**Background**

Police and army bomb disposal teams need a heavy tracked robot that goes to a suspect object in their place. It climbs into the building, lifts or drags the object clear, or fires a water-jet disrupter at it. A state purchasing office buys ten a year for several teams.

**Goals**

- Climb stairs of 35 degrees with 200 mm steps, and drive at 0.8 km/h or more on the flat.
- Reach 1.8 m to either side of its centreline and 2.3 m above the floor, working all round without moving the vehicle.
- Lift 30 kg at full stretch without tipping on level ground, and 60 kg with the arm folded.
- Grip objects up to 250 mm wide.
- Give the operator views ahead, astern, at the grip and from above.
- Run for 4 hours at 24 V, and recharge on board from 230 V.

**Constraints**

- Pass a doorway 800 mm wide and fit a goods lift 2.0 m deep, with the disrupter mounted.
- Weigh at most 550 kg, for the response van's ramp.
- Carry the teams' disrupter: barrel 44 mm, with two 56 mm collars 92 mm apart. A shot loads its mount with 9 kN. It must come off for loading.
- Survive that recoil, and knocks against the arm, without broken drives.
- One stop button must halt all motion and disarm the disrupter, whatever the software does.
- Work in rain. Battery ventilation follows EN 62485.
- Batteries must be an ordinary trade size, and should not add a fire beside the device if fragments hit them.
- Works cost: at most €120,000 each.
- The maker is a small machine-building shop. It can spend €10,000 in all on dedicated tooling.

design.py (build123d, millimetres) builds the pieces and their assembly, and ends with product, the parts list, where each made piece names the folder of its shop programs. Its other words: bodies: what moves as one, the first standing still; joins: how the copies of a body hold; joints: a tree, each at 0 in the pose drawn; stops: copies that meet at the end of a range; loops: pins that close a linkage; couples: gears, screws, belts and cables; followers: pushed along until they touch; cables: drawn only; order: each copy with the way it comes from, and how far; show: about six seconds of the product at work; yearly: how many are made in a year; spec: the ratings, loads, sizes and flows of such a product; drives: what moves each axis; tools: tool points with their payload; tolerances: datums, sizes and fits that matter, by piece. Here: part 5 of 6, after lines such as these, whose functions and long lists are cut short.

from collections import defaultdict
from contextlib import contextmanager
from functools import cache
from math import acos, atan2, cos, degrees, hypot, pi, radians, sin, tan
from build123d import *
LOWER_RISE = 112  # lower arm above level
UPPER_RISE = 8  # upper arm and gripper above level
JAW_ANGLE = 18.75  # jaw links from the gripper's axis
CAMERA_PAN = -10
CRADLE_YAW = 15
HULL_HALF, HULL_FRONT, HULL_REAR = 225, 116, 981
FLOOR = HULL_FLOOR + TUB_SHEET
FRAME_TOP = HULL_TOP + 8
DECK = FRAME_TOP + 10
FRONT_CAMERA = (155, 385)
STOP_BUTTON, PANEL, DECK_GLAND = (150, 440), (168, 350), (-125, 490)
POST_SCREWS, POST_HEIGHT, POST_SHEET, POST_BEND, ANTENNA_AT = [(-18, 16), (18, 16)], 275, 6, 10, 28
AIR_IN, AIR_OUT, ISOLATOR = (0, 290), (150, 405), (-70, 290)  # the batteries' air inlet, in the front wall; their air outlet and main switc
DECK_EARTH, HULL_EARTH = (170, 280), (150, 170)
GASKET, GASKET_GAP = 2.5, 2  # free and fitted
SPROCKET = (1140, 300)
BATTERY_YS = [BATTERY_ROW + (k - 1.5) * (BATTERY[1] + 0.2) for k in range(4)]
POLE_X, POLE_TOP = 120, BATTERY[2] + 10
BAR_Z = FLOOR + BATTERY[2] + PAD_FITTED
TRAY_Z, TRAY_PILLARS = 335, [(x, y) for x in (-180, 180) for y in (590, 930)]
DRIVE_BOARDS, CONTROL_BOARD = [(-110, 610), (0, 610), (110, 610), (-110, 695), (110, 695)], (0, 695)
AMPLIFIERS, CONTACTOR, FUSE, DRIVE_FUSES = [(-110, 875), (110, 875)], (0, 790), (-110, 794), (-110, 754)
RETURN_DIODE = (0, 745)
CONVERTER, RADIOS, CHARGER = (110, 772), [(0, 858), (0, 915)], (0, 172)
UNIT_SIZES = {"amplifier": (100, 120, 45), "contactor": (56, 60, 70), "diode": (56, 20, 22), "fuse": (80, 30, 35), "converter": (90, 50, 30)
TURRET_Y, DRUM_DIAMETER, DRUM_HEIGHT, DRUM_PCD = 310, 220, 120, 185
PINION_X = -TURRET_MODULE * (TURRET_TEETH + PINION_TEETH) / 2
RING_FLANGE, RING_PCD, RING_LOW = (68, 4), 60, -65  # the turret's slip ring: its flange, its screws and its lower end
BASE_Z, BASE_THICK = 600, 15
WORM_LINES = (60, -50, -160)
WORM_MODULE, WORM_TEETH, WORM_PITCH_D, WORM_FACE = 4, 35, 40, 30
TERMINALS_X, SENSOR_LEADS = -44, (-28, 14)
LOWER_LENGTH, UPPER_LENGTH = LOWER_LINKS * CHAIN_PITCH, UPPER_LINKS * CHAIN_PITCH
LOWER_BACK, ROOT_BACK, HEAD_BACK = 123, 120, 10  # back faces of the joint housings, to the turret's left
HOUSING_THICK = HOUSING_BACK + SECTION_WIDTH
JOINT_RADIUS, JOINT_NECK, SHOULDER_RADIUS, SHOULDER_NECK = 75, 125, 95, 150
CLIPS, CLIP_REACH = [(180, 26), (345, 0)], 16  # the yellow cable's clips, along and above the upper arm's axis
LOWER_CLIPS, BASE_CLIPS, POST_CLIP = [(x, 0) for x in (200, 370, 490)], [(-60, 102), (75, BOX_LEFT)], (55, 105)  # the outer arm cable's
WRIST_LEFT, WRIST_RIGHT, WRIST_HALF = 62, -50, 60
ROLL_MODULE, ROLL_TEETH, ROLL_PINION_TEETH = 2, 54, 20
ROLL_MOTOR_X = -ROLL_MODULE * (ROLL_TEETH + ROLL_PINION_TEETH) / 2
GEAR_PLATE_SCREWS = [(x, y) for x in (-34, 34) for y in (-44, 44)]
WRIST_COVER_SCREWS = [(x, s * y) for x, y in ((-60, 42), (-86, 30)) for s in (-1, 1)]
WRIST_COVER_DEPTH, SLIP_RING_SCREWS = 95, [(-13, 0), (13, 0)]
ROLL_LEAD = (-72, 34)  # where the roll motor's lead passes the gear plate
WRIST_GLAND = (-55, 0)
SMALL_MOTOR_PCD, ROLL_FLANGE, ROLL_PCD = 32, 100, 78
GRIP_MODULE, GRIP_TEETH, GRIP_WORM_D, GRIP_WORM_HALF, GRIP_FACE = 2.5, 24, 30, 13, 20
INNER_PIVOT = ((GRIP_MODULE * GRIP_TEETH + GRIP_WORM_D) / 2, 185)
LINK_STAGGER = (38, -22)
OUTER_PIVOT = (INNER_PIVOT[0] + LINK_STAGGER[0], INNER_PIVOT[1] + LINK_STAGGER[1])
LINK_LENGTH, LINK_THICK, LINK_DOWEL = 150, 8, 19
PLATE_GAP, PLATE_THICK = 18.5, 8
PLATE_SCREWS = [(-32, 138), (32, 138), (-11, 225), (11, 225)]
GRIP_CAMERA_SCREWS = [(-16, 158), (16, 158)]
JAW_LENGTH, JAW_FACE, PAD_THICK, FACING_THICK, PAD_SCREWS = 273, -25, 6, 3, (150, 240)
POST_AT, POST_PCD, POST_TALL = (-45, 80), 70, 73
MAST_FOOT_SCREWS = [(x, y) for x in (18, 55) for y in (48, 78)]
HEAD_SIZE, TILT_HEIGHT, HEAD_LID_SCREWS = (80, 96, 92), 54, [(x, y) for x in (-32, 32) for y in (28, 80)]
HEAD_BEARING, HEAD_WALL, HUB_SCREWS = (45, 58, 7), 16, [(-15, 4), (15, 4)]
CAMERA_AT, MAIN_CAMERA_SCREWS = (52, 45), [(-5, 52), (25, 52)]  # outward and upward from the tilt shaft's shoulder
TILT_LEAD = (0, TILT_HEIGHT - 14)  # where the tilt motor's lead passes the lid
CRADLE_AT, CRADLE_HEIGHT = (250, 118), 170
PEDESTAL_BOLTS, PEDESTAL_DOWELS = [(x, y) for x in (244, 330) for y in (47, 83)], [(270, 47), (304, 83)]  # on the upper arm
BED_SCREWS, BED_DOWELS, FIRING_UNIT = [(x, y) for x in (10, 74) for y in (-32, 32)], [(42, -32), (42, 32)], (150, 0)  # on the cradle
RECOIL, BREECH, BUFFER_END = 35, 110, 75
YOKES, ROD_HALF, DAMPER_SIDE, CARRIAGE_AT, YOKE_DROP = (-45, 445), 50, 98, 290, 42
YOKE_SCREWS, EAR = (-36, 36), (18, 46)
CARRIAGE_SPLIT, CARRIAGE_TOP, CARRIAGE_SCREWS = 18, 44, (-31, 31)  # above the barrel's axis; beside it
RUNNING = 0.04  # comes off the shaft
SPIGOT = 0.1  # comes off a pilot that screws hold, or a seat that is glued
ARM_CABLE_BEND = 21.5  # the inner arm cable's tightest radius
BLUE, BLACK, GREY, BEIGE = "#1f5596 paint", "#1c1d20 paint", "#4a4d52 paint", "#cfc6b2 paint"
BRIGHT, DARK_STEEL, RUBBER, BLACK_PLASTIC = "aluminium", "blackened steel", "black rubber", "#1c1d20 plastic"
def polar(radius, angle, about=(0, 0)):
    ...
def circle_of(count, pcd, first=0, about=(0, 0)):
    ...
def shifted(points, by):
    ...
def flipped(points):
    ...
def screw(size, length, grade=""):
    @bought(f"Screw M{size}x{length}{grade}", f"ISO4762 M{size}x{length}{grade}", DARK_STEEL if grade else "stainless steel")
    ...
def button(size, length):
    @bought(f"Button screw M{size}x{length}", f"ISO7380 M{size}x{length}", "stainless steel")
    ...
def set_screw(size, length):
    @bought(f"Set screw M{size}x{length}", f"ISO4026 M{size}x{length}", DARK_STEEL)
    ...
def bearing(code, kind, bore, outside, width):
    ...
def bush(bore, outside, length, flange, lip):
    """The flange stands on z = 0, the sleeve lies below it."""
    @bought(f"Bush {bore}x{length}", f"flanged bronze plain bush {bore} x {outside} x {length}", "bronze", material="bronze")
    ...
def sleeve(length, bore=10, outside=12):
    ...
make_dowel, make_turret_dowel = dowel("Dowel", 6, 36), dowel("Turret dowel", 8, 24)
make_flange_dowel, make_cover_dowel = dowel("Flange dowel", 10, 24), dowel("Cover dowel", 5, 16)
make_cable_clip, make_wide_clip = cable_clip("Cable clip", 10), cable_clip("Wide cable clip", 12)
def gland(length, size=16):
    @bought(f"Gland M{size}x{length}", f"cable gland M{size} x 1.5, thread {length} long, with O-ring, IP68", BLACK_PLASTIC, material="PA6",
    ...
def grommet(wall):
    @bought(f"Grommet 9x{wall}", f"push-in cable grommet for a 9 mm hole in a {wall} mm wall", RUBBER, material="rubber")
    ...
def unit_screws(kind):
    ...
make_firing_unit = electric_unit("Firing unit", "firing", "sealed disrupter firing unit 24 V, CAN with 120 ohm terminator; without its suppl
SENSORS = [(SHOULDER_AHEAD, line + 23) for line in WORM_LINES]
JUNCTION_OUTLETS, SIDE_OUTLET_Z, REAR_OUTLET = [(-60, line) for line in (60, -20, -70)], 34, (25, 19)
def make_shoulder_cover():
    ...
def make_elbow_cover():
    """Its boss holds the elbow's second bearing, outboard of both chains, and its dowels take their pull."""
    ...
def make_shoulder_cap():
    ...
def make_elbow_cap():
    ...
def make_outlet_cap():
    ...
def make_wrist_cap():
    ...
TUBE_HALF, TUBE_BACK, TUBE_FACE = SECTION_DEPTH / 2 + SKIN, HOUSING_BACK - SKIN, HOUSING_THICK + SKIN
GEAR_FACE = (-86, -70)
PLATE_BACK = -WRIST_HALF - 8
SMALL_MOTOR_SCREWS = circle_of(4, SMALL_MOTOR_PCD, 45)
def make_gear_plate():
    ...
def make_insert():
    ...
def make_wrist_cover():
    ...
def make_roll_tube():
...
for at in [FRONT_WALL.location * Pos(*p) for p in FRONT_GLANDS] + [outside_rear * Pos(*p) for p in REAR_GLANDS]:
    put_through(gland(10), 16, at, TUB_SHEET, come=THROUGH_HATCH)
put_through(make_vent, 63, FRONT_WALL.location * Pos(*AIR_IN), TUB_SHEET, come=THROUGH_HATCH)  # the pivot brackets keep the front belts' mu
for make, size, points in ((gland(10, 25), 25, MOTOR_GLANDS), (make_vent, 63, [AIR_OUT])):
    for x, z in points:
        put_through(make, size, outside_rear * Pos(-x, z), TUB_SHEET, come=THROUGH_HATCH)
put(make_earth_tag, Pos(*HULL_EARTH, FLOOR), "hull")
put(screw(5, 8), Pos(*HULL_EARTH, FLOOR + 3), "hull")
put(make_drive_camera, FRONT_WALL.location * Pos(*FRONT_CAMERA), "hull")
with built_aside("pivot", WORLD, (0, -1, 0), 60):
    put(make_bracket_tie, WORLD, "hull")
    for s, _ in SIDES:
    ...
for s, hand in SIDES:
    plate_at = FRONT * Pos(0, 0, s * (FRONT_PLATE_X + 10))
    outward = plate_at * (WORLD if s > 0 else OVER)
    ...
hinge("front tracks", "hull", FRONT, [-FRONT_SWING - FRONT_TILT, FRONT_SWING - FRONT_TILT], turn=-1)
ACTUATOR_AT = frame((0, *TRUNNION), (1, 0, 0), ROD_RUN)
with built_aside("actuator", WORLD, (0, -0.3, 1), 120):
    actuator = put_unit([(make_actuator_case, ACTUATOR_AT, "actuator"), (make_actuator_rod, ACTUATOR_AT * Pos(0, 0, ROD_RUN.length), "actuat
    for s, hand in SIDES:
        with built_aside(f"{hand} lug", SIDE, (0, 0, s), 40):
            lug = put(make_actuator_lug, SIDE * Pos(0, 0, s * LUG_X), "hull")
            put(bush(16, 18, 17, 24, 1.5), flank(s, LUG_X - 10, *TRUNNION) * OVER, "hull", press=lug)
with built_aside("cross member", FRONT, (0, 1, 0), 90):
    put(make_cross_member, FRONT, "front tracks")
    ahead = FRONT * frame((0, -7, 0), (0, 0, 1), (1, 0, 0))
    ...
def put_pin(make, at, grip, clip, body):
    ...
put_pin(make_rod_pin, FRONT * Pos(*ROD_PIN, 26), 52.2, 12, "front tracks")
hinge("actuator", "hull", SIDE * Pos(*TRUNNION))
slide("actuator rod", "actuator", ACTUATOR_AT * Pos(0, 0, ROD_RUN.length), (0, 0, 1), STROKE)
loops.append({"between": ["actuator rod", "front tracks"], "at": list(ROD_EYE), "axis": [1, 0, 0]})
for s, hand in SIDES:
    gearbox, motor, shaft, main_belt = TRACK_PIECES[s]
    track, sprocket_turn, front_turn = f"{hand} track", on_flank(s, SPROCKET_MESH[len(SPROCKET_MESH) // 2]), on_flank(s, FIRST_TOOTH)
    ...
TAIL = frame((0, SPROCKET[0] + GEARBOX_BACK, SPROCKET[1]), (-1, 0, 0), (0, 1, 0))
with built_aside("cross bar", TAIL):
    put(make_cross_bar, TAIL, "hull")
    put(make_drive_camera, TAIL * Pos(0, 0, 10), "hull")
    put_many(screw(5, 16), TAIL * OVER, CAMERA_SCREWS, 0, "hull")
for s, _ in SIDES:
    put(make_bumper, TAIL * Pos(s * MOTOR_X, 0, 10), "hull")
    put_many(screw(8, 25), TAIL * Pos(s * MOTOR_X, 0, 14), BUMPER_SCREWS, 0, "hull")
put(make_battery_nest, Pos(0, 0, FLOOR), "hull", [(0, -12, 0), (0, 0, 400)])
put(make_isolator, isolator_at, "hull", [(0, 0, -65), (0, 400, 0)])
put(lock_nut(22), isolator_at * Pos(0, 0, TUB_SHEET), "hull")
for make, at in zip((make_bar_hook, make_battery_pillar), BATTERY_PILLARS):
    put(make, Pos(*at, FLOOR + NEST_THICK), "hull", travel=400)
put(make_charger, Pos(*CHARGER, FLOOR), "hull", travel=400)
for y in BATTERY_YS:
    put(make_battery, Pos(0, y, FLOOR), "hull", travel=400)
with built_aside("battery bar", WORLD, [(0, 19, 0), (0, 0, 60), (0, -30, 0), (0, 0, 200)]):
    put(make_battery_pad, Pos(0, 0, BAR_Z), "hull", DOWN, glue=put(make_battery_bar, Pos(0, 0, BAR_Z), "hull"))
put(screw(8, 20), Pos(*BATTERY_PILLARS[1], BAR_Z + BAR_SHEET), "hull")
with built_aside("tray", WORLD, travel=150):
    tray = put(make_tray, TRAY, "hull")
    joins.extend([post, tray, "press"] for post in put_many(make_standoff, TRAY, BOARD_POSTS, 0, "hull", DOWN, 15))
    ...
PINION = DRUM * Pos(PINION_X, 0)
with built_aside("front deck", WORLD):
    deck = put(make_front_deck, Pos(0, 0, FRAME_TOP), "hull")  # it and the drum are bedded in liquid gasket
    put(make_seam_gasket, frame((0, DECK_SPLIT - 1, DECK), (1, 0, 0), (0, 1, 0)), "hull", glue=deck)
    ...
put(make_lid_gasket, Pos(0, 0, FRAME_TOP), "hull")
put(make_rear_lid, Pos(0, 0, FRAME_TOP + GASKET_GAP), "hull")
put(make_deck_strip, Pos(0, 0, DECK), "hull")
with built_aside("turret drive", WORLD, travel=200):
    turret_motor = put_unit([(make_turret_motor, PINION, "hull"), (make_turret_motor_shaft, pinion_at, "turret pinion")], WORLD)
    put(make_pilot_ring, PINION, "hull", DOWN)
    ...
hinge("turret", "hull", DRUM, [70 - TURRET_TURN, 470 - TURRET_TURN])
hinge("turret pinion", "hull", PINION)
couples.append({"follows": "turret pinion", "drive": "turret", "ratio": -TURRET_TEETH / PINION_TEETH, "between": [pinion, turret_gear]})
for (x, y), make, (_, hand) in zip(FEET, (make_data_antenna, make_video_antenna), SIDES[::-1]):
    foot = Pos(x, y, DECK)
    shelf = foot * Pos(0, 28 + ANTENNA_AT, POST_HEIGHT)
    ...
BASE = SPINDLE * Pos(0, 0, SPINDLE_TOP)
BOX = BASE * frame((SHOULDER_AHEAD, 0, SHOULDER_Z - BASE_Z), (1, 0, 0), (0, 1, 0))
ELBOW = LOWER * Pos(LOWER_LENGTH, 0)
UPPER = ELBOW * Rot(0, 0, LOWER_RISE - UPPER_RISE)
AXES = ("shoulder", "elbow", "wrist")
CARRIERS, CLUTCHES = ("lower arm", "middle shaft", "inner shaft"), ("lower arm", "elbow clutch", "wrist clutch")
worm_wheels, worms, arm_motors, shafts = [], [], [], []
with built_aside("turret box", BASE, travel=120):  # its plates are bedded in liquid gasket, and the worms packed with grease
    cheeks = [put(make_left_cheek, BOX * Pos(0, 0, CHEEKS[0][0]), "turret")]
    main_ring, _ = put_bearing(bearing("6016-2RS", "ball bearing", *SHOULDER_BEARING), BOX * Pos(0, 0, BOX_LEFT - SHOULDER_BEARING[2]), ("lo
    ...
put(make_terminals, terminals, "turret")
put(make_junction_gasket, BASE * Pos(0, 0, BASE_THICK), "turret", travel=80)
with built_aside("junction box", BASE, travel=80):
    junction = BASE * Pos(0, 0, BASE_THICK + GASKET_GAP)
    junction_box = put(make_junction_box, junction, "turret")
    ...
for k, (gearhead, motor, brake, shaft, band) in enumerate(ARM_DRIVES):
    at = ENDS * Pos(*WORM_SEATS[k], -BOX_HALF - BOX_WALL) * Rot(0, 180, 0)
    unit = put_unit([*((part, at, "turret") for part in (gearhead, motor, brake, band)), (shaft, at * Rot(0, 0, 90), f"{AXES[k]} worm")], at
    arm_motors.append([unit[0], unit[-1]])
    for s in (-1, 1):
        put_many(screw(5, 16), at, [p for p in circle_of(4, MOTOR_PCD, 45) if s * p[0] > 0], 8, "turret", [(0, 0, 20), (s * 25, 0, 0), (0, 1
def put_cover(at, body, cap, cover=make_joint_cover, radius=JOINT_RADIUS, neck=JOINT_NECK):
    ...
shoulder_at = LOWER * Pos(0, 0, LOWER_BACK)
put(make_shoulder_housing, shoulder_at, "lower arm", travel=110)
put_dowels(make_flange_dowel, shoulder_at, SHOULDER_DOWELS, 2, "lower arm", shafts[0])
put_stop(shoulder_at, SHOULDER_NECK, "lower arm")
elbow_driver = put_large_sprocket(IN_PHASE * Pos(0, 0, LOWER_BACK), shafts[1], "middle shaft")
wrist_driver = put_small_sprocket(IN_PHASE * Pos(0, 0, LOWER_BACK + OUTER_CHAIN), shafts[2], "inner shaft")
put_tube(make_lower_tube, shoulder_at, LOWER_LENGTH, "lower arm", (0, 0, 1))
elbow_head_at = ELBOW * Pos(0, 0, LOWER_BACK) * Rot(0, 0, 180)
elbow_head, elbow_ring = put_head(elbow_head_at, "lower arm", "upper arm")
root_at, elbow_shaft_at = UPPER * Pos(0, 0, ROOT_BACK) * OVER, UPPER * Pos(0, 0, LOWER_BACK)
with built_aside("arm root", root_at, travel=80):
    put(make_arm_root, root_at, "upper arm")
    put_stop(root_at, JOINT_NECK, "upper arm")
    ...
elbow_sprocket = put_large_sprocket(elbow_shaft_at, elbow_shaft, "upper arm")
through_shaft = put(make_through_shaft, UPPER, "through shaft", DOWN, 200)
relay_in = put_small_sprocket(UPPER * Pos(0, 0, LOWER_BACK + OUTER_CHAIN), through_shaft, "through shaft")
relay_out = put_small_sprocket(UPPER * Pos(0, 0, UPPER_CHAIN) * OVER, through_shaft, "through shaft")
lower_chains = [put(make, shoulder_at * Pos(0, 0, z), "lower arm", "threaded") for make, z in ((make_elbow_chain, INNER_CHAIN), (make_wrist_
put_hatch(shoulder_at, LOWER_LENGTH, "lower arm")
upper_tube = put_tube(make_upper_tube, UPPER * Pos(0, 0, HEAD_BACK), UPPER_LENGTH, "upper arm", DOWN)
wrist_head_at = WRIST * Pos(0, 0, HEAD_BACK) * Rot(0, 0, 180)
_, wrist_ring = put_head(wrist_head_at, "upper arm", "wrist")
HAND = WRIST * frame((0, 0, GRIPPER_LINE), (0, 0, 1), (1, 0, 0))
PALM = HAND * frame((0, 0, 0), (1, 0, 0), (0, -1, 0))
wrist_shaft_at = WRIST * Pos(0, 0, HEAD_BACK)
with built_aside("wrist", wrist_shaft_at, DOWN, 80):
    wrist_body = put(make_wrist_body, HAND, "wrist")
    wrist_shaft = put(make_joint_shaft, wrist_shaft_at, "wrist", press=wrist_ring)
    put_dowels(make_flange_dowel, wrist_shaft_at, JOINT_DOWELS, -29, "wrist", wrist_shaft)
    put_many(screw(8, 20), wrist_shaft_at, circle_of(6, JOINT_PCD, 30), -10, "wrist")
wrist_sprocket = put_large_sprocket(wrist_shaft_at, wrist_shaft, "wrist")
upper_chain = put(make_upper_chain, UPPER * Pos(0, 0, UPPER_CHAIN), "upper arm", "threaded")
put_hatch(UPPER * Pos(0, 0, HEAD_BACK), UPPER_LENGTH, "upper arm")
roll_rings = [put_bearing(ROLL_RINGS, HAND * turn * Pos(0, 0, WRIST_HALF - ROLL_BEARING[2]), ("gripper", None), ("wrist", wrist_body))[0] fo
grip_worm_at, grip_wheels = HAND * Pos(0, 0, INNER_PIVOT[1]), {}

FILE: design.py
with built_aside("gripper", HAND, travel=210):
    gripper_block = put(make_gripper_block, HAND, "gripper")
    put(bush(16, 18, 17, 24, 1.5), HAND * Pos(0, 0, BLOCK_FRONT), "gripper", press=gripper_block)
    motor_at = HAND * Pos(0, 0, ROLL_FLANGE)
    grip_motor = put_unit([(make_grip_motor, motor_at, "gripper"), (make_grip_motor_shaft, motor_at, "grip worm")], HAND, DOWN)
    put_many(screw(4, 25), HAND, SMALL_MOTOR_SCREWS, BLOCK_FRONT - 31, "gripper", travel=60)
    roll_tube = put(make_roll_tube, HAND, "gripper", DOWN, 130, press=roll_rings)
    put_many(screw(6, 20), HAND * OVER, circle_of(6, ROLL_PCD), 8 - ROLL_FLANGE, "gripper", travel=22)
    grip_worm = put(make_grip_worm, grip_worm_at, "grip worm")
    with built_aside("nose block", HAND, travel=25):
        nose_block = put(make_nose_block, HAND, "gripper")
        put(bush(10, 12, 12, 18, 1), HAND * Pos(0, 0, NOSE_BACK) * OVER, "gripper", press=nose_block)
    for s, hand in SIDES:
        finger, link, jaw = f"{hand} finger", f"{hand} outer link", f"{hand} jaw"
        roots = [PALM * Pos(s * x, y) * Rot(0, 0, -s * JAW_ANGLE) for x, y in (INNER_PIVOT, OUTER_PIVOT)]
        tips = [root * Pos(0, LINK_LENGTH) * Rot(0, 0, s * JAW_ANGLE) for root in roots]
        jaw_at = tips[0] * Rot(0, 90 - 90 * s, 0)
        with built_aside(f"{hand} linkage", PALM, (s, 0, 0), 40):
            jaw_copy = put(make_jaw, jaw_at, jaw)
            for at in ((0, 0), LINK_STAGGER):
                put(sleeve(15), jaw_at * Pos(*at, -7.5), jaw, press=jaw_copy)
            pad_at = jaw_at * frame((JAW_FACE, 0, 0), (0, 0, 1), (-1, 0, 0))
            jaw_pad = put(make_jaw_pad, pad_at, jaw)
            put_many(screw(4, 8), pad_at, [(0, y) for y in PAD_SCREWS], PAD_THICK - 4, jaw)
            put(make_jaw_facing, pad_at * Pos(0, 0, PAD_THICK), jaw, glue=jaw_pad)
            for root, tip, body in zip(roots, tips, (finger, link)):
                low = put(make_jaw_link, root * Pos(0, 0, GRIP_FACE / 2), body)
                between = put(make_grip_wheel, root * Rot(0, 0, 180 + JAW_ANGLE), body, DOWN) if body == finger else put(make_link_spacer, root, body, DOWN)
                high = put(make_jaw_link, root * Pos(0, 0, -GRIP_FACE / 2 - LINK_THICK), body, DOWN)
                for link_copy, turn in ((low, WORLD), (high, OVER)):
                    put(sleeve(LINK_THICK), root * turn * Pos(0, 0, GRIP_FACE / 2), body, press=link_copy)
                put(make_dowel, root * Pos(0, LINK_DOWEL, -18), body, press=[low, high] + [between] * (body == finger))
                put_pin(make_jaw_pin, tip * OVER * Pos(0, 0, GRIP_FACE / 2 + LINK_THICK), GRIP_FACE + 2 * LINK_THICK + 0.2, 8, body)
                grip_wheels.setdefault(s, between)
        hinge(finger, "gripper", roots[0], [-4 - JAW_ANGLE, 68 - JAW_ANGLE] if s > 0 else None, turn=-s)
        hinge(link, "gripper", roots[1], turn=-s)
        hinge(jaw, finger, tips[0], turn=s)
        loops.append({"between": [link, jaw], "at": point(tips[1]), "axis": way(PALM)})
    for turn in (WORLD, Rot(0, 180, 0)):
        put(make_gripper_plate, PALM * turn * Pos(0, 0, PLATE_GAP), "gripper", travel=40)
        put_many(button(6, 20), PALM * turn, PLATE_SCREWS, PLATE_GAP + PLATE_THICK, "gripper")
    for s, _ in SIDES:
        for x, y in (INNER_PIVOT, OUTER_PIVOT):
            put_pin(make_root_pin, PALM * Pos(s * x, y) * Rot(0, 0, 90 + 90 * s) * OVER * Pos(0, 0, PLATE_GAP + PLATE_THICK), 2 * (PLATE_GAP + PLATE_THICK) + 0.2, 8, "gripper")
    put(make_gripper_camera, HAND * Pos(0, PLATE_GAP + PLATE_THICK, 0), "gripper", (0, 1, 0))
    put_many(screw(5, 12), PALM * Rot(0, 180, 0), GRIP_CAMERA_SCREWS, PLATE_GAP + PLATE_THICK + 6, "gripper")

roll_motor_at = HAND * Pos(ROLL_MOTOR_X, 0, -WRIST_HALF) * Rot(0, 0, 180 - 180 / ROLL_PINION_TEETH)
with built_aside("gear plate", HAND, DOWN, 240):
    gear_plate = put(make_gear_plate, HAND, "wrist")
    put(grommet(8), HAND * Pos(*ROLL_LEAD, -WRIST_HALF), "wrist", press=gear_plate)
    roll_motor = put_unit([(make_roll_motor, HAND * Pos(ROLL_MOTOR_X, 0, -WRIST_HALF) * OVER, "wrist"), (make_roll_motor_shaft, roll_motor_at * OVER, "roll pinion")], HAND)
    put_many(screw(4, 10), HAND * OVER, shifted(SMALL_MOTOR_SCREWS, (ROLL_MOTOR_X, 0)), -PLATE_BACK - 4.5, "wrist")
    put_key(4, 22, roll_motor_at * OVER, 12, 23, "roll pinion")
    roll_pinion = put(make_roll_pinion, roll_motor_at * Pos(0, 0, WRIST_HALF), "roll pinion", DOWN)
    put(set_screw(5, 8), roll_motor_at * frame((RUNNING / 4 - 14, 0, GEAR_FACE[0] - 6 + WRIST_HALF), (0, 0, 1), (-1, 0, 0)), "roll pinion", travel=12)
put_many(screw(5, 12), HAND * OVER, GEAR_PLATE_SCREWS, -PLATE_BACK - 5, "wrist")
tolerance_ring = put(make_tolerance_ring, HAND * Pos(0, 0, GEAR_FACE[0] + GEAR_LIP + 0.5), "gripper", DOWN, press=roll_tube)
roll_gear = put(make_roll_gear, HAND, "gripper", DOWN, press=tolerance_ring)
put_circlip(50, HAND, GEAR_FACE[0], "gripper", roll_tube, -1)
_, ring_rotor = put_unit([(make_slip_ring, HAND, "wrist"), (make_slip_ring_rotor, HAND, "gripper")], HAND, DOWN)
joins.append([ring_rotor, roll_tube, "glue"])

with built_aside("wrist cover", HAND, DOWN, 90):
    wrist_cover = put(make_wrist_cover, HAND, "wrist")
    joins += [[insert, wrist_cover, "press"] for insert in put_many(make_insert, HAND, WRIST_COVER_SCREWS, PLATE_BACK, "wrist")]
    put_through(gland(10), 16, HAND * Pos(*WRIST_GLAND, PLATE_BACK - WRIST_COVER_DEPTH) * OVER, 3, "wrist")
put_many(screw(4, 16), HAND, WRIST_COVER_SCREWS, -WRIST_HALF, "wrist", travel=20)
put_many(button(4, 10), HAND * OVER, SLIP_RING_SCREWS, WRIST_COVER_DEPTH - PLATE_BACK, "wrist")

put_cover(shoulder_at, "lower arm", make_shoulder_cap, make_shoulder_cover, SHOULDER_RADIUS, SHOULDER_NECK)
put_cover(elbow_head_at, "lower arm", make_elbow_cap, make_elbow_cover)
put_cover(root_at, "upper arm", make_outlet_cap)
put_cover(wrist_head_at, "upper arm", make_wrist_cap)

# ---------------------------------------------------------------- camera head and tool cradle
ON_ARM = UPPER * frame((0, 0, 0), (1, 0, 0), (0, -1, 0))
POST = ON_ARM * Pos(*POST_AT, JOINT_RADIUS + 12)
PAN = POST * Pos(0, 0, POST_TALL + 1) * Rot(0, 0, CAMERA_PAN)
TILT = PAN * frame((0, HEAD_SIZE[1] / 2, TILT_HEIGHT), (0, 0, 1), (0, 1, 0))
CAMERA = PAN * Pos(0, HEAD_SIZE[1] / 2 + 3, TILT_HEIGHT - 4)
HEAD_RINGS = bearing("61809-2RS", "ball bearing", *HEAD_BEARING)
for x, z in CLIPS:
    put_clip(make_cable_clip, ON_ARM * frame((x, HEAD_BACK + TUBE_BACK, z), (1, 0, 0), (0, -1, 0)), "upper arm")
for x, y in BASE_CLIPS:
    put_clip(make_wide_clip, BASE * frame((x, y, BASE_THICK / 2), (1, 0, 0), (0, 1, 0)), "turret")
for at in LOWER_CLIPS:
    put_clip(make_wide_clip, shoulder_at * Pos(*at, TUBE_FACE), "lower arm")
put(make_post_foot, ON_ARM * Pos(0, 0, JOINT_RADIUS), "upper arm")
put_many(screw(6, 20), ON_ARM, MAST_FOOT_SCREWS, JOINT_RADIUS + 12, "upper arm")
put_clip(make_wide_clip, ON_ARM * Pos(*POST_CLIP, JOINT_RADIUS + 12) * Rot(0, 0, -90), "upper arm")
with built_aside("camera post", POST):
    post = put(make_camera_post, POST, "upper arm")
    pan_motor = put_unit([(make_head_motor, POST * Pos(0, 0, POST_TALL - 5), "upper arm"), (make_head_motor_shaft, PAN * Pos(0, 0, -6), "camera pan")], POST, DOWN, 110)
    put_many(screw(4, 16), POST, SMALL_MOTOR_SCREWS, POST_TALL + 3.5, "upper arm")
put_many(screw(5, 16), POST, POST_SCREWS_AT, 6, "upper arm")
with built_aside("camera head", POST):
    head = put(make_head_housing, PAN, "camera pan")
    put_bearing(HEAD_RINGS, PAN, ("upper arm", post), ("camera pan", head), DOWN)
    tilt_motor = put_unit([(make_head_motor, TILT * Pos(0, 0, -HEAD_WALL), "camera pan"), (make_head_motor_shaft, TILT * Pos(0, 0, -HEAD_WALL), "camera tilt")], TILT, DOWN, 120)
    put_many(screw(4, 10), TILT, SMALL_MOTOR_SCREWS, 3.5 - HEAD_WALL, "camera pan")
    tilt_ring, _ = put_bearing(HEAD_RINGS, TILT * Pos(0, 0, -HEAD_BEARING[2]), ("camera tilt", None), ("camera pan", head))
    tilt_hub_at = TILT * Rot(0, 0, -90)
    put(make_tilt_hub, tilt_hub_at, "camera tilt", press=tilt_ring)
    head_lid = PAN * Plane.XZ.offset(HEAD_SIZE[1] / 2).location
    lid_copy = put(make_head_lid, head_lid, "camera pan")
    put(grommet(3), head_lid * Pos(*TILT_LEAD, 3), "camera pan", press=lid_copy)
    put_many(button(4, 10), head_lid, HEAD_LID_SCREWS, 3, "camera pan")
    put(make_camera_bracket, CAMERA, "camera tilt", (0, 1, 0))
    put_many(screw(5, 25), tilt_hub_at, HUB_SCREWS, 19, "camera tilt")
    put(set_screw(6, 10), CAMERA * Pos(0, 4.5, 18), "camera tilt")
    with built_aside("main camera", CAMERA):
        put(make_main_camera, CAMERA, "camera tilt")
        put(make_camera_lamps, CAMERA, "camera tilt", DOWN)
        put_many(screw(4, 10), CAMERA * OVER, flipped(LAMP_SCREWS), 47 - CAMERA_AT[1], "camera tilt")
    put_many(screw(6, 20), CAMERA * OVER, flipped(MAIN_CAMERA_SCREWS), 12, "camera tilt")
put(set_screw(6, 20), PAN * frame((24, 0, 16), (0, 0, 1), (1, 0, 0)), "camera pan")

CRADLE = ON_ARM * Pos(*CRADLE_AT, CRADLE_HEIGHT) * Rot(0, 0, CRADLE_YAW)
BED = CRADLE * Pos(0, 0, -YOKE_DROP - 10)
TOOL = CRADLE * frame((0, 0, 0), (0, 1, 0), (1, 0, 0))
put_dowels(make_flange_dowel, ON_ARM, PEDESTAL_DOWELS, TUBE_HALF - 8, "upper arm", upper_tube)
pedestal = put(make_cradle_pedestal, ON_ARM * Pos(0, 0, TUBE_HALF), "upper arm")
put_many(screw(8, 25), ON_ARM, PEDESTAL_BOLTS, TUBE_HALF + 17, "upper arm", travel=70)
put_dowels(make_flange_dowel, BED, BED_DOWELS, -14, "upper arm", pedestal)
with built_aside("cradle bed", CRADLE):
    put(make_cradle_bed, BED, "upper arm")
    put(make_cradle_yoke, TOOL * Pos(0, 0, YOKES[0]), "upper arm", (0, 1, 0))
    put_many(screw(8, 25), BED * OVER, [(YOKES[0], y) for y in YOKE_SCREWS], 0, "upper arm")
    put(make_firing_unit, BED * Pos(*FIRING_UNIT) * OVER, "upper arm")
    put_many(screw(4, 10), BED * Pos(*FIRING_UNIT) * OVER, unit_screws("firing"), 4, "upper arm")
put_many(button(8, 25), BED, BED_SCREWS, 10, "upper arm")
buffer, buffer_rod = put_unit([(make_recoil_buffer, TOOL, "upper arm"), (make_buffer_rod, TOOL, "buffer rod")], TOOL)
put(set_screw(6, 10), CRADLE * Pos(YOKES[0], 0, 32.5 - SPIGOT / 2), "upper arm")
put_many(make_guide_rod, TOOL, [(-ROD_HALF, 0), (ROD_HALF, 0)], 0, "upper arm")
_, damper_rod = put_unit([(make_side_damper, TOOL * Pos(DAMPER_SIDE, 0), "upper arm"), (make_damper_rod, TOOL * Pos(DAMPER_SIDE, 0), "carriage")], TOOL)
put(make_cradle_carriage, TOOL * Pos(0, 0, CARRIAGE_AT), "carriage", travel=430)
put(set_screw(6, 10), CRADLE * Pos(CARRIAGE_AT + sum(EAR) / 2, DAMPER_SIDE, CARRIAGE_SPLIT - RUNNING / 2), "carriage")
front_yoke = put(make_front_yoke, TOOL * Pos(0, 0, YOKES[1]), "upper arm", travel=240)
put_many(screw(8, 25), BED * OVER, [(YOKES[1], y) for y in YOKE_SCREWS], 0, "upper arm")
put_many(set_screw(6, 20), CRADLE, [(x, s * ROD_HALF) for x in YOKES for s in (-1, 1)], 30 - RUNNING / 2, "upper arm")
put(screw(10, 40), TOOL * Pos(DAMPER_SIDE, 0, YOKES[0] - 12) * OVER, "upper arm")
# The disrupter is loaded on the bench, and laid in from above, with its breech against the buffer's rod.
disrupter, _ = put_unit([(make_disrupter, TOOL, "carriage"), (make_disrupter_nozzle, TOOL, "carriage")], CRADLE, travel=80)
put(make_carriage_cap, TOOL * Pos(0, 0, CARRIAGE_AT), "carriage", (0, 1, 0), clamp=disrupter)
put_many(screw(8, 35), CRADLE, [(CARRIAGE_AT, x) for x in CARRIAGE_SCREWS], CARRIAGE_TOP - 8.5, "carriage")
# a shot drives the carriage back against the buffer, and the damper's spring brings it forward again
slide("recoil", "upper arm", TOOL * Pos(0, 0, CARRIAGE_AT), DOWN, [0, RECOIL], "carriage", holds_by="load")
slide("buffer rod", "upper arm", TOOL * Pos(0, 0, BUFFER_END), DOWN, [0, RECOIL])
followers = [{"joint": "buffer rod", "between": [buffer_rod, disrupter], "toward": -1}]
stops += [{"joint": "recoil", "at": 0, "between": [damper_rod, front_yoke]}, {"joint": "recoil", "at": RECOIL, "between": [disrupter, buffer]}]

# ---------------------------------------------------------------- the arm's axes; a positive angle raises
hinge("shoulder", "turret", BOX * Pos(0, 0, LOWER_BACK), [-35 - LOWER_RISE, 185 - LOWER_RISE], "lower arm", -1)
BEND = UPPER_RISE - LOWER_RISE
hinge("elbow", "lower arm", ELBOW * Pos(0, 0, LOWER_BACK), [-155 - BEND, 65 - BEND], "upper arm", -1)
hinge("wrist", "upper arm", wrist_shaft_at, [-110, 110], turn=-1)
hinge("roll", "wrist", HAND, moves="gripper")
hinge("middle shaft", "lower arm", BOX * Pos(0, 0, LOWER_BACK), turn=-1)
hinge("inner shaft", "middle shaft", BOX * Pos(0, 0, LOWER_BACK), turn=-1)
hinge("through shaft", "upper arm", ELBOW * Pos(0, 0, LOWER_BACK), turn=-1)
hinge("roll pinion", "wrist", HAND * Pos(ROLL_MOTOR_X, 0, GEAR_FACE[0]))
hinge("grip worm", "gripper", grip_worm_at)
hinge("camera pan", "upper arm", POST * Pos(0, 0, POST_TALL), [-180 - CAMERA_PAN, 180 - CAMERA_PAN])
hinge("camera tilt", "camera pan", TILT, [-90, 90], turn=-1)
joints[-1]["after"] = {"camera pan": 90 - CAMERA_PAN}  # it looks straight down beside the arm; over it, the controller stops it sooner
couples += [
    {"follows": "middle shaft", "drive": "elbow", "between": [elbow_driver, elbow_sprocket], "belt": lower_chains[0]},
    {"follows": "through shaft", "drive": "wrist", "between": [relay_out, wrist_sprocket], "belt": upper_chain},
    {"follows": "inner shaft", "drive": "through shaft", "between": [wrist_driver, relay_in], "belt": lower_chains[1]},
    *({"follows": f"{axis} worm", "drive": joint, "ratio": WORM_TEETH, "between": [worms[k], worm_wheels[k]]} for k, (axis, joint) in enumerate(zip(AXES, ("shoulder", *CLUTCHES[1:])))),
    {"follows": "roll pinion", "drive": "roll", "ratio": -ROLL_TEETH / ROLL_PINION_TEETH, "between": [roll_pinion, roll_gear]},
    {"follows": "grip worm", "drive": "left finger", "ratio": -GRIP_TEETH, "between": [grip_worm, grip_wheels[1]]},
    {"follows": "right finger", "drive": "grip worm", "ratio": -1 / GRIP_TEETH, "between": [grip_wheels[-1], grip_worm]},
]
# A rating is the motor's torque at 3000 rpm, times the gearing, times the efficiencies: 0.8 for an arm gearhead and 0.53 for its worm.
# The peaks of shoulder, elbow and roll are what their clutches are set to; the wrist's is set higher, to hold 60 kg in the level gripper.
# The chains share the load among the three worms, which carry 560, 365 and 170 N m with 30 kg at full stretch.
drive("shoulder", arm_motors[0], 1180, 1300, 5)
drive("elbow", arm_motors[1], 640, 700, 7, **{"with": "shoulder"})
drive("wrist", arm_motors[2], 280, 350, 12, **{"with": "elbow"})
drive("roll", roll_motor, 40, 50, 40)
drive("left finger", grip_motor, 70, 90, 4.4)
drive("camera pan", pan_motor, 4, 8, 25)
drive("camera tilt", tilt_motor, 4, 8, 25)

# ================================================================ wiring
# Supply: four 12 V 90 Ah batteries, two in series and two in parallel, charged from 230 V through the switch panel.
#   battery       a 100 A fuse on each string's plus post, then the isolator in the rear wall, then the fuse block; 25.6 V at rest, 28.8 on charge
#   +24V drives   150 A fuse and the contactor; then 60 A for each track amplifier (47 A rated, 80 A peak, on 10 mm2 cores),
#                 and 20, 30, 10, 5 and 2 A for drive boards 1 to 5 (15 A a channel). The return diode across the contactor
#                 passes what the motors give back to the battery, also while the contactor is open
#   +24V logic    15 A fuse and the key switch, ahead of the contactor: control board and lamps
#   +24V safe     the same through the control board's relay. It feeds three lines:
#     brakes        7 A fuse: the brake plugs of drive boards 1 to 4 (1 A for each brake) and of both track amplifiers
#     precharge     2 A fuse, a diode and 10 ohm: it lifts the drives' rail to within 4 V of the battery before the contactor closes
#     armed         2 A fuse, the stop button's second contact and the panel's arming key: the firing unit's only supply
#   230 V         fused inlet to the charger only; its earth goes to a stud on the deck and one in the tub
#   +12V          10 A fuse and the converter; then a 5 A fuse for the radios, the driving cameras and the slip ring's encoder,
#                 and a 2 A fuse for what passes the slip ring: angle sensors, main and gripper cameras
#   +3V3          a 1 A regulator on each board: its controller, CAN transceiver and encoders
# Stop button: its first contact is in series with the coils of the contactor and of the relay. Pressed, it cuts the drives off the battery,
# every spring brake off its supply, and the firing unit off its own, whatever the software does.
# CAN is one line with 120 ohm at each end: control board, track amplifiers, drive boards, slip ring's encoder, angle sensors, firing unit.
# All that goes to the turret passes the slip ring in its spindle, to the terminal block. Two cables go on from there along the arm:
#   inner arm cable   7 mm, 14 cores, through the hollow shafts: pan and tilt motors and encoders, armed supply, CAN
#   outer arm cable   12 mm, 21 cores and 2 video lines, in clips, with a slack turn round shoulder and elbow: roll and grip motors, brake,
#                     encoders, grip sensor, 12 V and lamps. A splitter parts it into the yellow cable and the main camera's lead
#   track motors, brakes, encoders          track amplifiers            hybrid cables through the M25 glands
#   front actuator, its potentiometer       drive board 1, channel A    through the front gland
#   turret motor, brake, encoder            drive board 1, channel B    through the deck gland
#   shoulder and elbow motors and brakes    drive board 2, A and B      from the terminal block out of the junction box's top
#   wrist motor and brake                   drive board 3, channel A    likewise; channel B is spare
#   roll and grip motors, grip sensor       drive board 4, A and B      outer arm cable, yellow cable; the grip motor through the wrist's slip ring
#   pan and tilt motors, encoders           drive board 5, A and B      inner arm cable, then the camera head's leads
#   three angle sensors                     control board, by CAN       through the bulkheads to the terminal block
#   disrupter                               firing unit, by CAN         inner arm cable to the unit under the cradle, then its lead to the breech
#   driving cameras; their lamps            video radio; control board  front wall and rear gland; the video leads also carry 12 V
#   main and gripper cameras; their lamps   video radio; control board  outer arm cable; the gripper's through the wrist's slip ring
cables = []


def cable(diameter, *runs, finish=RUBBER):
    """runs: (body, frame, points in that frame)."""
    marks = [(body, Vector(*point(at, *p))) for body, at, points in runs for p in points]
    legs = [(b - a).normalized() for (_, a), (_, b) in zip(marks, marks[1:])]
    headings = [(a + b).normalized() for a, b in zip(legs[:1] + legs, legs + legs[-1:])]
    cables.append({"d": diameter, "finish": finish, "through": [[body, [round(v, 2) for v in at], [round(v, 4) for v in ahead]] for (body, at), ahead in zip(marks, headings)]})


def hull_cable(diameter, *points, finish=RUBBER):
    cable(diameter, ("hull", WORLD, points), finish=finish)


def jumper(diameter, start, end, height, finish=RUBBER):
    """An arch between two terminals that look up."""
    over = [(start[0] + (end[0] - start[0]) * t, start[1] + (end[1] - start[1]) * t, height) for t in (0.3, 0.7)]
    hull_cable(diameter, start, (*start[:2], start[2] + 6), *over, (*end[:2], end[2] + 6), end, finish=finish)


def to_ring(diameter, start, over, x, y):
    """From a terminal that looks up, by way of the points over, to that place on the underside of the turret's slip ring."""
    end, radius = DECK + RING_LOW, 40 - y
    bend = [(x, *polar(radius, angle, (TURRET_Y + 40, end - 3))) for angle in (270, 225, 180)]
    hull_cable(diameter, start, (*start[:2], start[2] + 6), *over, (1.5 * x, 450, end - 3 - radius), *bend, (x, TURRET_Y + y, end))


def on_unit(kind, at, x=0, y=0):
    return (at[0] + x, at[1] + y, TRAY_Z + 4 + UNIT_SIZES[kind][2])


def on_board(at, x=0, y=0):
    return (at[0] + x, at[1] + y, TRAY_Z + 9.6)


RED, YELLOW, GREEN_YELLOW = "#b3261e rubber", "#d9c22e rubber", "#7fae2c rubber"
LUG_Z, SHELF_Z = FLOOR + POLE_TOP + 5, TRAY_Z + 85
CAN_OUT, CAN_IN, CAN_MASTER = (45, -1.5), (37, -1.5), (43, 10.5)
BRAKES_OUT, BRAKES_IN, PRECHARGE, ARMING_LOOP, ARMED = (43, -16), (0, -28), (27, 22), (42, -5), (33, -28)
PLUS, MINUS = ([(s * POLE_X, y, LUG_Z) for y in BATTERY_YS] for s in (-1, 1))
for k in (0, 2):
    hull_cable(10, MINUS[k], (40, BATTERY_YS[k] + 56, BAR_Z + 27), (-40, BATTERY_YS[k + 1] - 56, BAR_Z + 27), PLUS[k + 1])
hull_cable(10, MINUS[1], (150, BATTERY_YS[2], LUG_Z), MINUS[3])
for k, x, z in ((0, -160, 286), (2, -146, 298)):
    y = BATTERY_YS[k]
    hull_cable(10, (-POLE_X - 10, y + 6, LUG_Z + 6), (x, y + 50, LUG_Z + 6), (x, y + 90, LUG_Z + 6), (x, 880, LUG_Z + 6), (x + 16, 940, LUG_Z + 2), (-116, 958, z), (ISOLATOR[0] - 23, 960, z), finish=RED)
hull_cable(10, (ISOLATOR[0], 960, ISOLATOR[1] + 24), (-64, 960, 345), (-52, 948, 388), (-50, 890, SHELF_Z - 12), (-75, 825, SHELF_Z - 8), (-120, 798, SHELF_Z - 20), on_unit("fuse", FUSE, -26), finish=RED)
hull_cable(10, MINUS[1], (112, 528, LUG_Z + 15), (112, 552, SHELF_Z - 40), (50, 640, SHELF_Z + 15), (-55, 770, SHELF_Z + 15), (-75, 792, SHELF_Z - 15), on_unit("fuse", FUSE, 33))
jumper(10, on_unit("fuse", FUSE, -5, 8), on_unit("contactor", CONTACTOR, -12, -15), SHELF_Z + 18, RED)
jumper(10, on_unit("contactor", CONTACTOR, -12, 15), on_unit("fuse", DRIVE_FUSES, 15, 8), SHELF_Z + 8, RED)
for x, y, height in ((-20, -15, SHELF_Z), (20, 15, SHELF_Z + 8)):
    jumper(6, on_unit("contactor", CONTACTOR, -12, y), on_unit("diode", RETURN_DIODE, x), height, RED)
jumper(3, on_board(CONTROL_BOARD, *PRECHARGE), on_unit("contactor", CONTACTOR, -12, 15), SHELF_Z + 16, RED)
for at in DRIVE_BOARDS[:4]:
    jumper(3, on_board(CONTROL_BOARD, *BRAKES_OUT), on_board(at, *BRAKES_IN), SHELF_Z - 35, RED)
for at in AMPLIFIERS:
    jumper(3, on_board(CONTROL_BOARD, *BRAKES_OUT), on_unit("amplifier", at, 15, -45), SHELF_Z + 24, RED)
jumper(8, on_unit("fuse", FUSE, 33, -8), on_unit("fuse", DRIVE_FUSES, 33, 0), SHELF_Z - 22)
for s, amplifier in zip((-1, 1), AMPLIFIERS):
    jumper(8, on_unit("fuse", DRIVE_FUSES, -22 + s * 8, 8), on_unit("amplifier", amplifier, 0, -45), SHELF_Z + 18, RED)
    hull_cable(10, MINUS[1], (130, 530, LUG_Z + 15), (140, 555, SHELF_Z - 40), (100 + s * 55, 660, SHELF_Z + 5), (s * 145, 790, SHELF_Z + 5), (s * 145, 828, SHELF_Z - 15), on_unit("amplifier", amplifier, s * 35, -45))
    hull_cable(18, on_unit("amplifier", amplifier, -s * 35, -10), (s * 75, 915, 403), (s * 75, 965, 405), (s * 75, 1015, 405), (s * 80, 1058, 428), (s * 86, 1077, 475), (s * 86, 1077, 506))
    hull_cable(5, on_unit("radio", RADIOS[s > 0], s * 25), (s * 25, 945, 400), (s * 25, 965, 405), (s * 25, 1000, 405), (s * 28, 1025, 425), (s * 55, 1015, 458), (s * 125, 992, 490), (s * 153, 991, 560), (s * 153, 991, DECK + POST_HEIGHT - 16))
for at in DRIVE_BOARDS:
    jumper(6, on_unit("fuse", DRIVE_FUSES, -10, -8), on_board(at, -43, 0), SHELF_Z - 20, RED)
jumper(4, on_board(CONTROL_BOARD, *CAN_MASTER), on_unit("amplifier", AMPLIFIERS[1], -35, -45), SHELF_Z + 8)
jumper(4, on_unit("amplifier", AMPLIFIERS[1], -35, -30), on_unit("amplifier", AMPLIFIERS[0], 35, -30), SHELF_Z - 15)
CAN_LINE = [DRIVE_BOARDS[k] for k in (3, 0, 1, 2, 4)]
jumper(4, on_unit("amplifier", AMPLIFIERS[0], 35, -45), on_board(CAN_LINE[0], *CAN_IN), SHELF_Z - 15)
for at, after in zip(CAN_LINE, CAN_LINE[1:]):
    jumper(3, on_board(at, *CAN_OUT), on_board(after, *CAN_IN), SHELF_Z - 45)
jumper(5, on_unit("fuse", FUSE, 20), on_unit("converter", CONVERTER, -35), SHELF_Z + 5, RED)
jumper(5, on_unit("fuse", FUSE, 20), on_board(CONTROL_BOARD, -41), SHELF_Z - 25, RED)
jumper(3, on_board(CONTROL_BOARD, -14, -28), on_unit("contactor", CONTACTOR, 12, -15), SHELF_Z - 5)
jumper(3, on_board(CONTROL_BOARD, -13.5, 29), on_unit("radio", RADIOS[0], -10), SHELF_Z + 10)
for at in RADIOS:
    jumper(4, on_unit("converter", CONVERTER, -35, 15), on_unit("radio", at, 10), SHELF_Z - 10)
hull_cable(8, (-60, CHARGER[1], FLOOR + 150), (-60, CHARGER[1], LUG_Z - 30), (-65, 240, LUG_Z + 25), (-60, 500, 350), (-55, 570, 400), (-60, 720, SHELF_Z + 5), (-100, 780, SHELF_Z - 10), on_unit("fuse", FUSE, 8, -8), finish=RED)
hull_cable(4, (PANEL[0], PANEL[1] + 5, DECK), (PANEL[0], PANEL[1] + 5, 432), (175, 470, 395), (60, 600, SHELF_Z + 2), (-70, 770, SHELF_Z), on_unit("fuse", FUSE, 20, -8))
hull_cable(3, (PANEL[0], PANEL[1] - 6, DECK), (PANEL[0], PANEL[1] - 6, 440), (170, 310, 428), (DECK_EARTH[0], DECK_EARTH[1] - 16, FRAME_TOP - 14), (DECK_EARTH[0], DECK_EARTH[1] - 16, FRAME_TOP - 3), finish=GREEN_YELLOW)
hull_cable(3, (DECK_EARTH[0], DECK_EARTH[1] - 16, FRAME_TOP - 3), (DECK_EARTH[0], DECK_EARTH[1] - 18, 420), (165, 220, 300), (HULL_EARTH[0], HULL_EARTH[1] + 16, 130), (HULL_EARTH[0], HULL_EARTH[1] + 16, FLOOR + 3), finish=GREEN_YELLOW)
hull_cable(8, (*PANEL, DECK), (*PANEL, 430), (150, 280, 350), (70, 185, 290), (60, CHARGER[1], FLOOR + 150))
hull_cable(5, (*STOP_BUTTON, DECK - 35), (*STOP_BUTTON, 412), (110, 540, 405), (0, 645, SHELF_Z), (-31, 667, SHELF_Z - 40), on_board(CONTROL_BOARD, -31, -28))
# the arming loop: out to the stop button's second contact, on to the arming key, and back
hull_cable(3, on_board(CONTROL_BOARD, *ARMING_LOOP), (46, 686, 380), (75, 620, 400), (130, 520, 398), (STOP_BUTTON[0] + 6, STOP_BUTTON[1] + 4, 412), (STOP_BUTTON[0] + 6, STOP_BUTTON[1], DECK - 35), finish=RED)
hull_cable(3, (STOP_BUTTON[0], STOP_BUTTON[1] - 6, DECK - 35), (STOP_BUTTON[0], STOP_BUTTON[1] - 10, 414), (156, 390, 406), (PANEL[0] - 5, PANEL[1] + 6, 432), (PANEL[0] - 5, PANEL[1] + 3, DECK), finish=RED)
hull_cable(3, (PANEL[0] + 5, PANEL[1] + 3, DECK), (PANEL[0] + 5, PANEL[1] + 4, 428), (178, 420, 388), (140, 520, 390), (82, 620, 394), (51, 686, 376), on_board(CONTROL_BOARD, ARMING_LOOP[0] + 2, ARMING_LOOP[1]), finish=RED)
hull_cable(5, (FRONT_CAMERA[0], HULL_FRONT, FRONT_CAMERA[1]), (FRONT_CAMERA[0], 150, FRONT_CAMERA[1]), (185, 520, 400), (180, 800, SHELF_Z), (60, 890, SHELF_Z), (22, 903, 385), on_unit("radio", RADIOS[1], 20, -12))

hull_cable(5, on_unit("radio", RADIOS[1], -5), (0, 940, 378), (0, 965, 378), (0, 1005, 378), (0, 1100, 330), (0, 1180, SPROCKET[1]), point(TAIL, 0, 0, 10))
cable(8, ("hull", WORLD, [on_board(DRIVE_BOARDS[0], -20, -28), (-135, 570, 385), (-150, 480, 375), (-140, 230, 372), (-130, 140, 400), (-130, 92, 400), (-122, 62, 440), (-92, 85, 530), (-35, 125, 565)]), ("actuator", ACTUATOR_AT, [(0, 0, -70), (0, 0, -42)]))
hull_cable(8, on_board(DRIVE_BOARDS[0], 20, -28), (-92, 575, 380), (-120, 505, 410), (*DECK_GLAND, 450), (*DECK_GLAND, 470), (*DECK_GLAND, 484), (-118, 494, 502), (-102, 514, 519), *((*polar(25, 45 * k, (PINION_X + 31, 548)), DECK + 58) for k in range(5)), point(PINION, 6, 197, 58))
# the grip, shoulder, elbow and wrist motors; the roll motor; pan and tilt; the arm's lamps; the armed supply; the bus
for diameter, at, plug, x, y in ((7, DRIVE_BOARDS[3], (20, -28), -12, 13), (7, DRIVE_BOARDS[1], (-20, -28), -4, 13), (7, DRIVE_BOARDS[1], (20, -28), 4, 13), (7, DRIVE_BOARDS[2], (-20, -28), 12, 13),
                                 (6, DRIVE_BOARDS[3], (-20, -28), -10, 3), (5, DRIVE_BOARDS[4], (-20, -28), 0, 3), (4, CONTROL_BOARD, (22, -28), -12, -6), (4, CONTROL_BOARD, ARMED, -4, -6), (4, CAN_LINE[-1], CAN_OUT, 4, -6)):
    start = on_board(at, *plug)
    to_ring(diameter, start, [(start[0] * 0.9, start[1] - 25, 372 + y), (start[0] * 0.4 + x, 530, 366 + y)], x, y)
to_ring(4, on_unit("converter", CONVERTER, -35, -15), [(70, 730, 398), (55, 620, 386), (35, 530, 362)], 12, -6)  # 12 V
to_ring(6, on_unit("radio", RADIOS[1], 8, -12), [(25, 880, 400), (48, 790, 408), (42, 620, 400), (28, 530, 372)], 10, 3)  # both arm cameras' video lines
for y in (-24, -8, 8, 24):
    cable(7, ("turret", BASE, [(2, y / 2, 5 + RING_FLANGE[1]), (2, y / 2, 45), (-20, y * 0.8, 67), (-42, y, 47), (-42, y, 43)]))
hull_cable(4, on_board(CONTROL_BOARD, 4, -28), (10, 650, 395), (120, 560, 395), (175, 420, 395), (FRONT_CAMERA[0] + 8, 160, FRONT_CAMERA[1]), (FRONT_CAMERA[0] + 3, HULL_FRONT + 6, FRONT_CAMERA[1]))
jumper(3, on_board(CONTROL_BOARD, 8.5, 29), on_unit("radio", RADIOS[1], -20, -12), SHELF_Z + 14)
for (x, y), line, back in zip(JUNCTION_OUTLETS, WORM_LINES, (-203, -208, -138)):
    cable(7, ("turret", BASE, [(-50, y * 0.4, 43), (-56, y * 0.8, 56), (x, y, 68), (x, y, 102), (back + 45, (y + 3 * line) / 4, 132), (back + 15, line, 140), (back, line, 140)]))
for (x, y), edge in zip(SENSORS, (1, 0, -1)):
    across = [(100, y - edge * 18, 29), (97, -28 + edge * 14, 29)] * abs(edge)
    cable(4, ("turret", BASE, [(x - 12, y, 29), (x - 35, y, 29), *across, (78, -28 + edge * 3, 29), (50, -28 + edge * 3, 29), (-32, -28 + edge * 4, 29)]))
# the inner arm cable
cable(7, ("turret", BASE, [(TERMINALS_X, -35, 32), (-30, -60, 42), (0, -90, 51), (0, -125, 51), (10, -178, 60), (36, -238, 82), (74, -264, 101)]),
      ("turret", side_cap, [*((-x, 0, 24 + ARM_CABLE_BEND) for x in (45, 34)), *((x, 0, z) for x, z in (polar(ARM_CABLE_BEND, angle, (-ARM_CABLE_BEND, 24)) for angle in (90, 45, 0))), (0, 0, 10)]),
      ("inner shaft", BOX, [(0, 0, -200), (0, 0, 200), (0, 0, 232)]),
      ("lower arm", shoulder_at, [(22, 0, 130), (50, 0, 106), (85, 0, 70), (160, 0, 53), *((LOWER_LENGTH - x, 0, z) for x, z in ((170, 53), (95, 62), (60, 79), (44, 98), *(polar(ARM_CABLE_BEND, 45 * k, (ARM_CABLE_BEND, 113.5)) for k in range(4))))]),
      ("through shaft", UPPER, [(0, 0, LOWER_BACK + 113.5), (0, 0, 200), (0, 0, 60), (0, 0, 30)]), ("upper arm", ON_ARM, [(6, 8, 6), (24, -4, 24)]))
# The outer arm cable. Its turns round the shoulder's and the elbow's cone draw tight at the far ends of their ranges.
IN_BASE_CLIPS = [[(x + dx, y + 8, BASE_THICK / 2 - CLIP_REACH) for dx in (-10, 10)] for x, y in BASE_CLIPS]
IN_LOWER_CLIPS = [(x + dx, y + CLIP_REACH, TUBE_FACE + 8) for x, y in LOWER_CLIPS for dx in (-10, 10)]
SPLITTER, TURN_PLANE = [(POST_CLIP[0] + CLIP_REACH, POST_CLIP[1] - dy, JOINT_RADIUS + 20) for dy in (15, 45)], HOUSING_THICK + 17
cable(12, ("turret", BASE, [*((x, REAR_OUTLET[0], BASE_THICK + GASKET_GAP + REAR_OUTLET[1]) for x in (TERMINALS_X - 12, -116, -126)), (-155, 38, 30), (-164, 72, 12), (-141, 102, -3), *IN_BASE_CLIPS[0], (5, 124, -9), *IN_BASE_CLIPS[1], (125, 148, -9), (160, 195, -7)]),
      ("turret", BOX, [(*polar(107, angle), LOWER_BACK + TURN_PLANE) for angle in (65, 25, -15)]),
      ("lower arm", shoulder_at, [(*polar(110, 58), TURN_PLANE), (115, 52, TURN_PLANE), (160, 21, 108), *IN_LOWER_CLIPS, (545, 0, 109), *((*polar(80, angle, (LOWER_LENGTH, 0)), TURN_PLANE) for angle in (222, 268))]),
      ("upper arm", ON_ARM, [*((x, LOWER_BACK + TURN_PLANE, z) for x, z in (polar(80, 150), polar(82, 108))), (25, 228, 87), (60, 200, 93), *((SPLITTER[0][0], y, SPLITTER[0][2]) for y in (160, 115)), SPLITTER[0]]))
cable(16, ("upper arm", ON_ARM, SPLITTER))
IN_CLIPS = [[(x + dx, HEAD_BACK + TUBE_BACK - 7, z + CLIP_REACH) for dx in (-10, 10)] for x, z in CLIPS]
ALONG_UPPER_ARM = [(135, 8, 50), *IN_CLIPS[0], (237, 3, 38), (285, 2, 30), *IN_CLIPS[1]]
cable(10, ("upper arm", ON_ARM, [SPLITTER[1], (71, 38, 94), (78, 12, 85), (100, 2, 66), *ALONG_UPPER_ARM]), finish=YELLOW)
# a loose turn pays out the wrist's lead to either end of its range
cable(9, ("upper arm", ON_ARM, [IN_CLIPS[1][1], (385, 15, 6), (402, 12, -28), (378, 9, -58), (343, 4, -45), (338, 0, -8), (378, 3, 42), (440, 12, 80)]),
      ("wrist", HAND, [(20, 100, -120), (-18, 92, -172), (-36, 68, -210), (-49, 32, -224), (-54, 8, -212), (*WRIST_GLAND, -188), (*WRIST_GLAND, -152)]))
cable(6, ("wrist", HAND, [(*WRIST_GLAND, -152), (-49, 0, -139), (-36, 0, -134), (-19, 0, -134)]))
cable(4.5, ("wrist", HAND, [(*WRIST_GLAND, -152), (-58, 8, -128), (-68, 28, -108), (*ROLL_LEAD, -80), (*ROLL_LEAD, -50), (-74, 27, 60), (-74, 27, 100), (-74, 13.5, 113), (-74, 0, 100), (-74, 0, 90)]))
cable(5, ("gripper", HAND, [(0, 0, -78), (0, 0, -15)]))
cable(4, ("gripper", HAND, [(0, 6, -78), (0, 7, -48), (0, 19, -28), (0, 22.5, -5), (0, 22.5, 95), (0, 22.5, 126), (0, 32, 145), (0, 36, 160), (0, 36, 172)]))
cable(4, ("upper arm", ON_ARM, [(24, -4, 24), (45.5, -1.8, 47.5), (51, 7, 68), (20, 14, 80), (-30, 25, 72), (-48, 62, 67), (*POST_AT, 75), (*POST_AT, JOINT_RADIUS + 12)]))
# the tilt motor's lead lies in two loose turns round the post, which close to 70 across and open to 120 as the head pans
COIL = [(*polar(44, -90 - 45 * k), 32 + 2 * k) for k in range(16)]
cable(4, ("upper arm", ON_ARM, [(24, -4, 24), (45.5, -6.2, 47.5), (51, -10, 72), (30, 5, 108), (-10, 30, 118)]), ("upper arm", POST, COIL[:8]), ("camera pan", POST, COIL[8:]),
      ("camera pan", PAN, [(6, -54, -8), (-18, -70, 8), (-14, -78, 32), (0, -66, TILT_LEAD[1]), (0, -48, TILT_LEAD[1]), (0, -36, TILT_LEAD[1] + 3)]))
# the firing unit's lead is tied along the yellow cable, and has its colour
cable(4, ("upper arm", ON_ARM, [(24, -4, 24), (48.5, -4, 45), (85, 4, 48), *((x, y + 3, z - 9.5) for x, y, z in ALONG_UPPER_ARM[:-2]), (320, 15, 26), (350, 17, 27), (385, 17, 36), (404, 16, 66), (414, 45, 84)]), ("upper arm", BED, [(FIRING_UNIT[0], -50, -16), (FIRING_UNIT[0], -23, -12)]), finish=YELLOW)
cable(4, ("upper arm", BED, [(FIRING_UNIT[0], 23, -12), (FIRING_UNIT[0], 58, -10), (FIRING_UNIT[0], 70, 20), (145, 70, 70), (132, 55, 118)]), ("carriage", TOOL, [(18, 78, BREECH + 14), (0, 56, BREECH + 18), (0, 34, BREECH + 18)]), finish=RED)
CAMERA_PLUG = [(-78, 142, 102), (-135, 151, 102)]
cable(20, ("upper arm", ON_ARM, CAMERA_PLUG), finish=BEIGE)
cable(6, ("upper arm", ON_ARM, [SPLITTER[1], (62, 39, 101), (38, 29, 104), (12, 42, 106), (-2, 70, 108), (-12, 122, 106), (-48, 138, 104), *CAMERA_PLUG, (-160, 175, 120), (-120, 235, 175), (-90, 268, 225), (-135, 255, 240)]), ("camera tilt", CAMERA, [(-135, 50, CAMERA_AT[1]), (-112, 24, CAMERA_AT[1]), (-95, 24, CAMERA_AT[1])]))
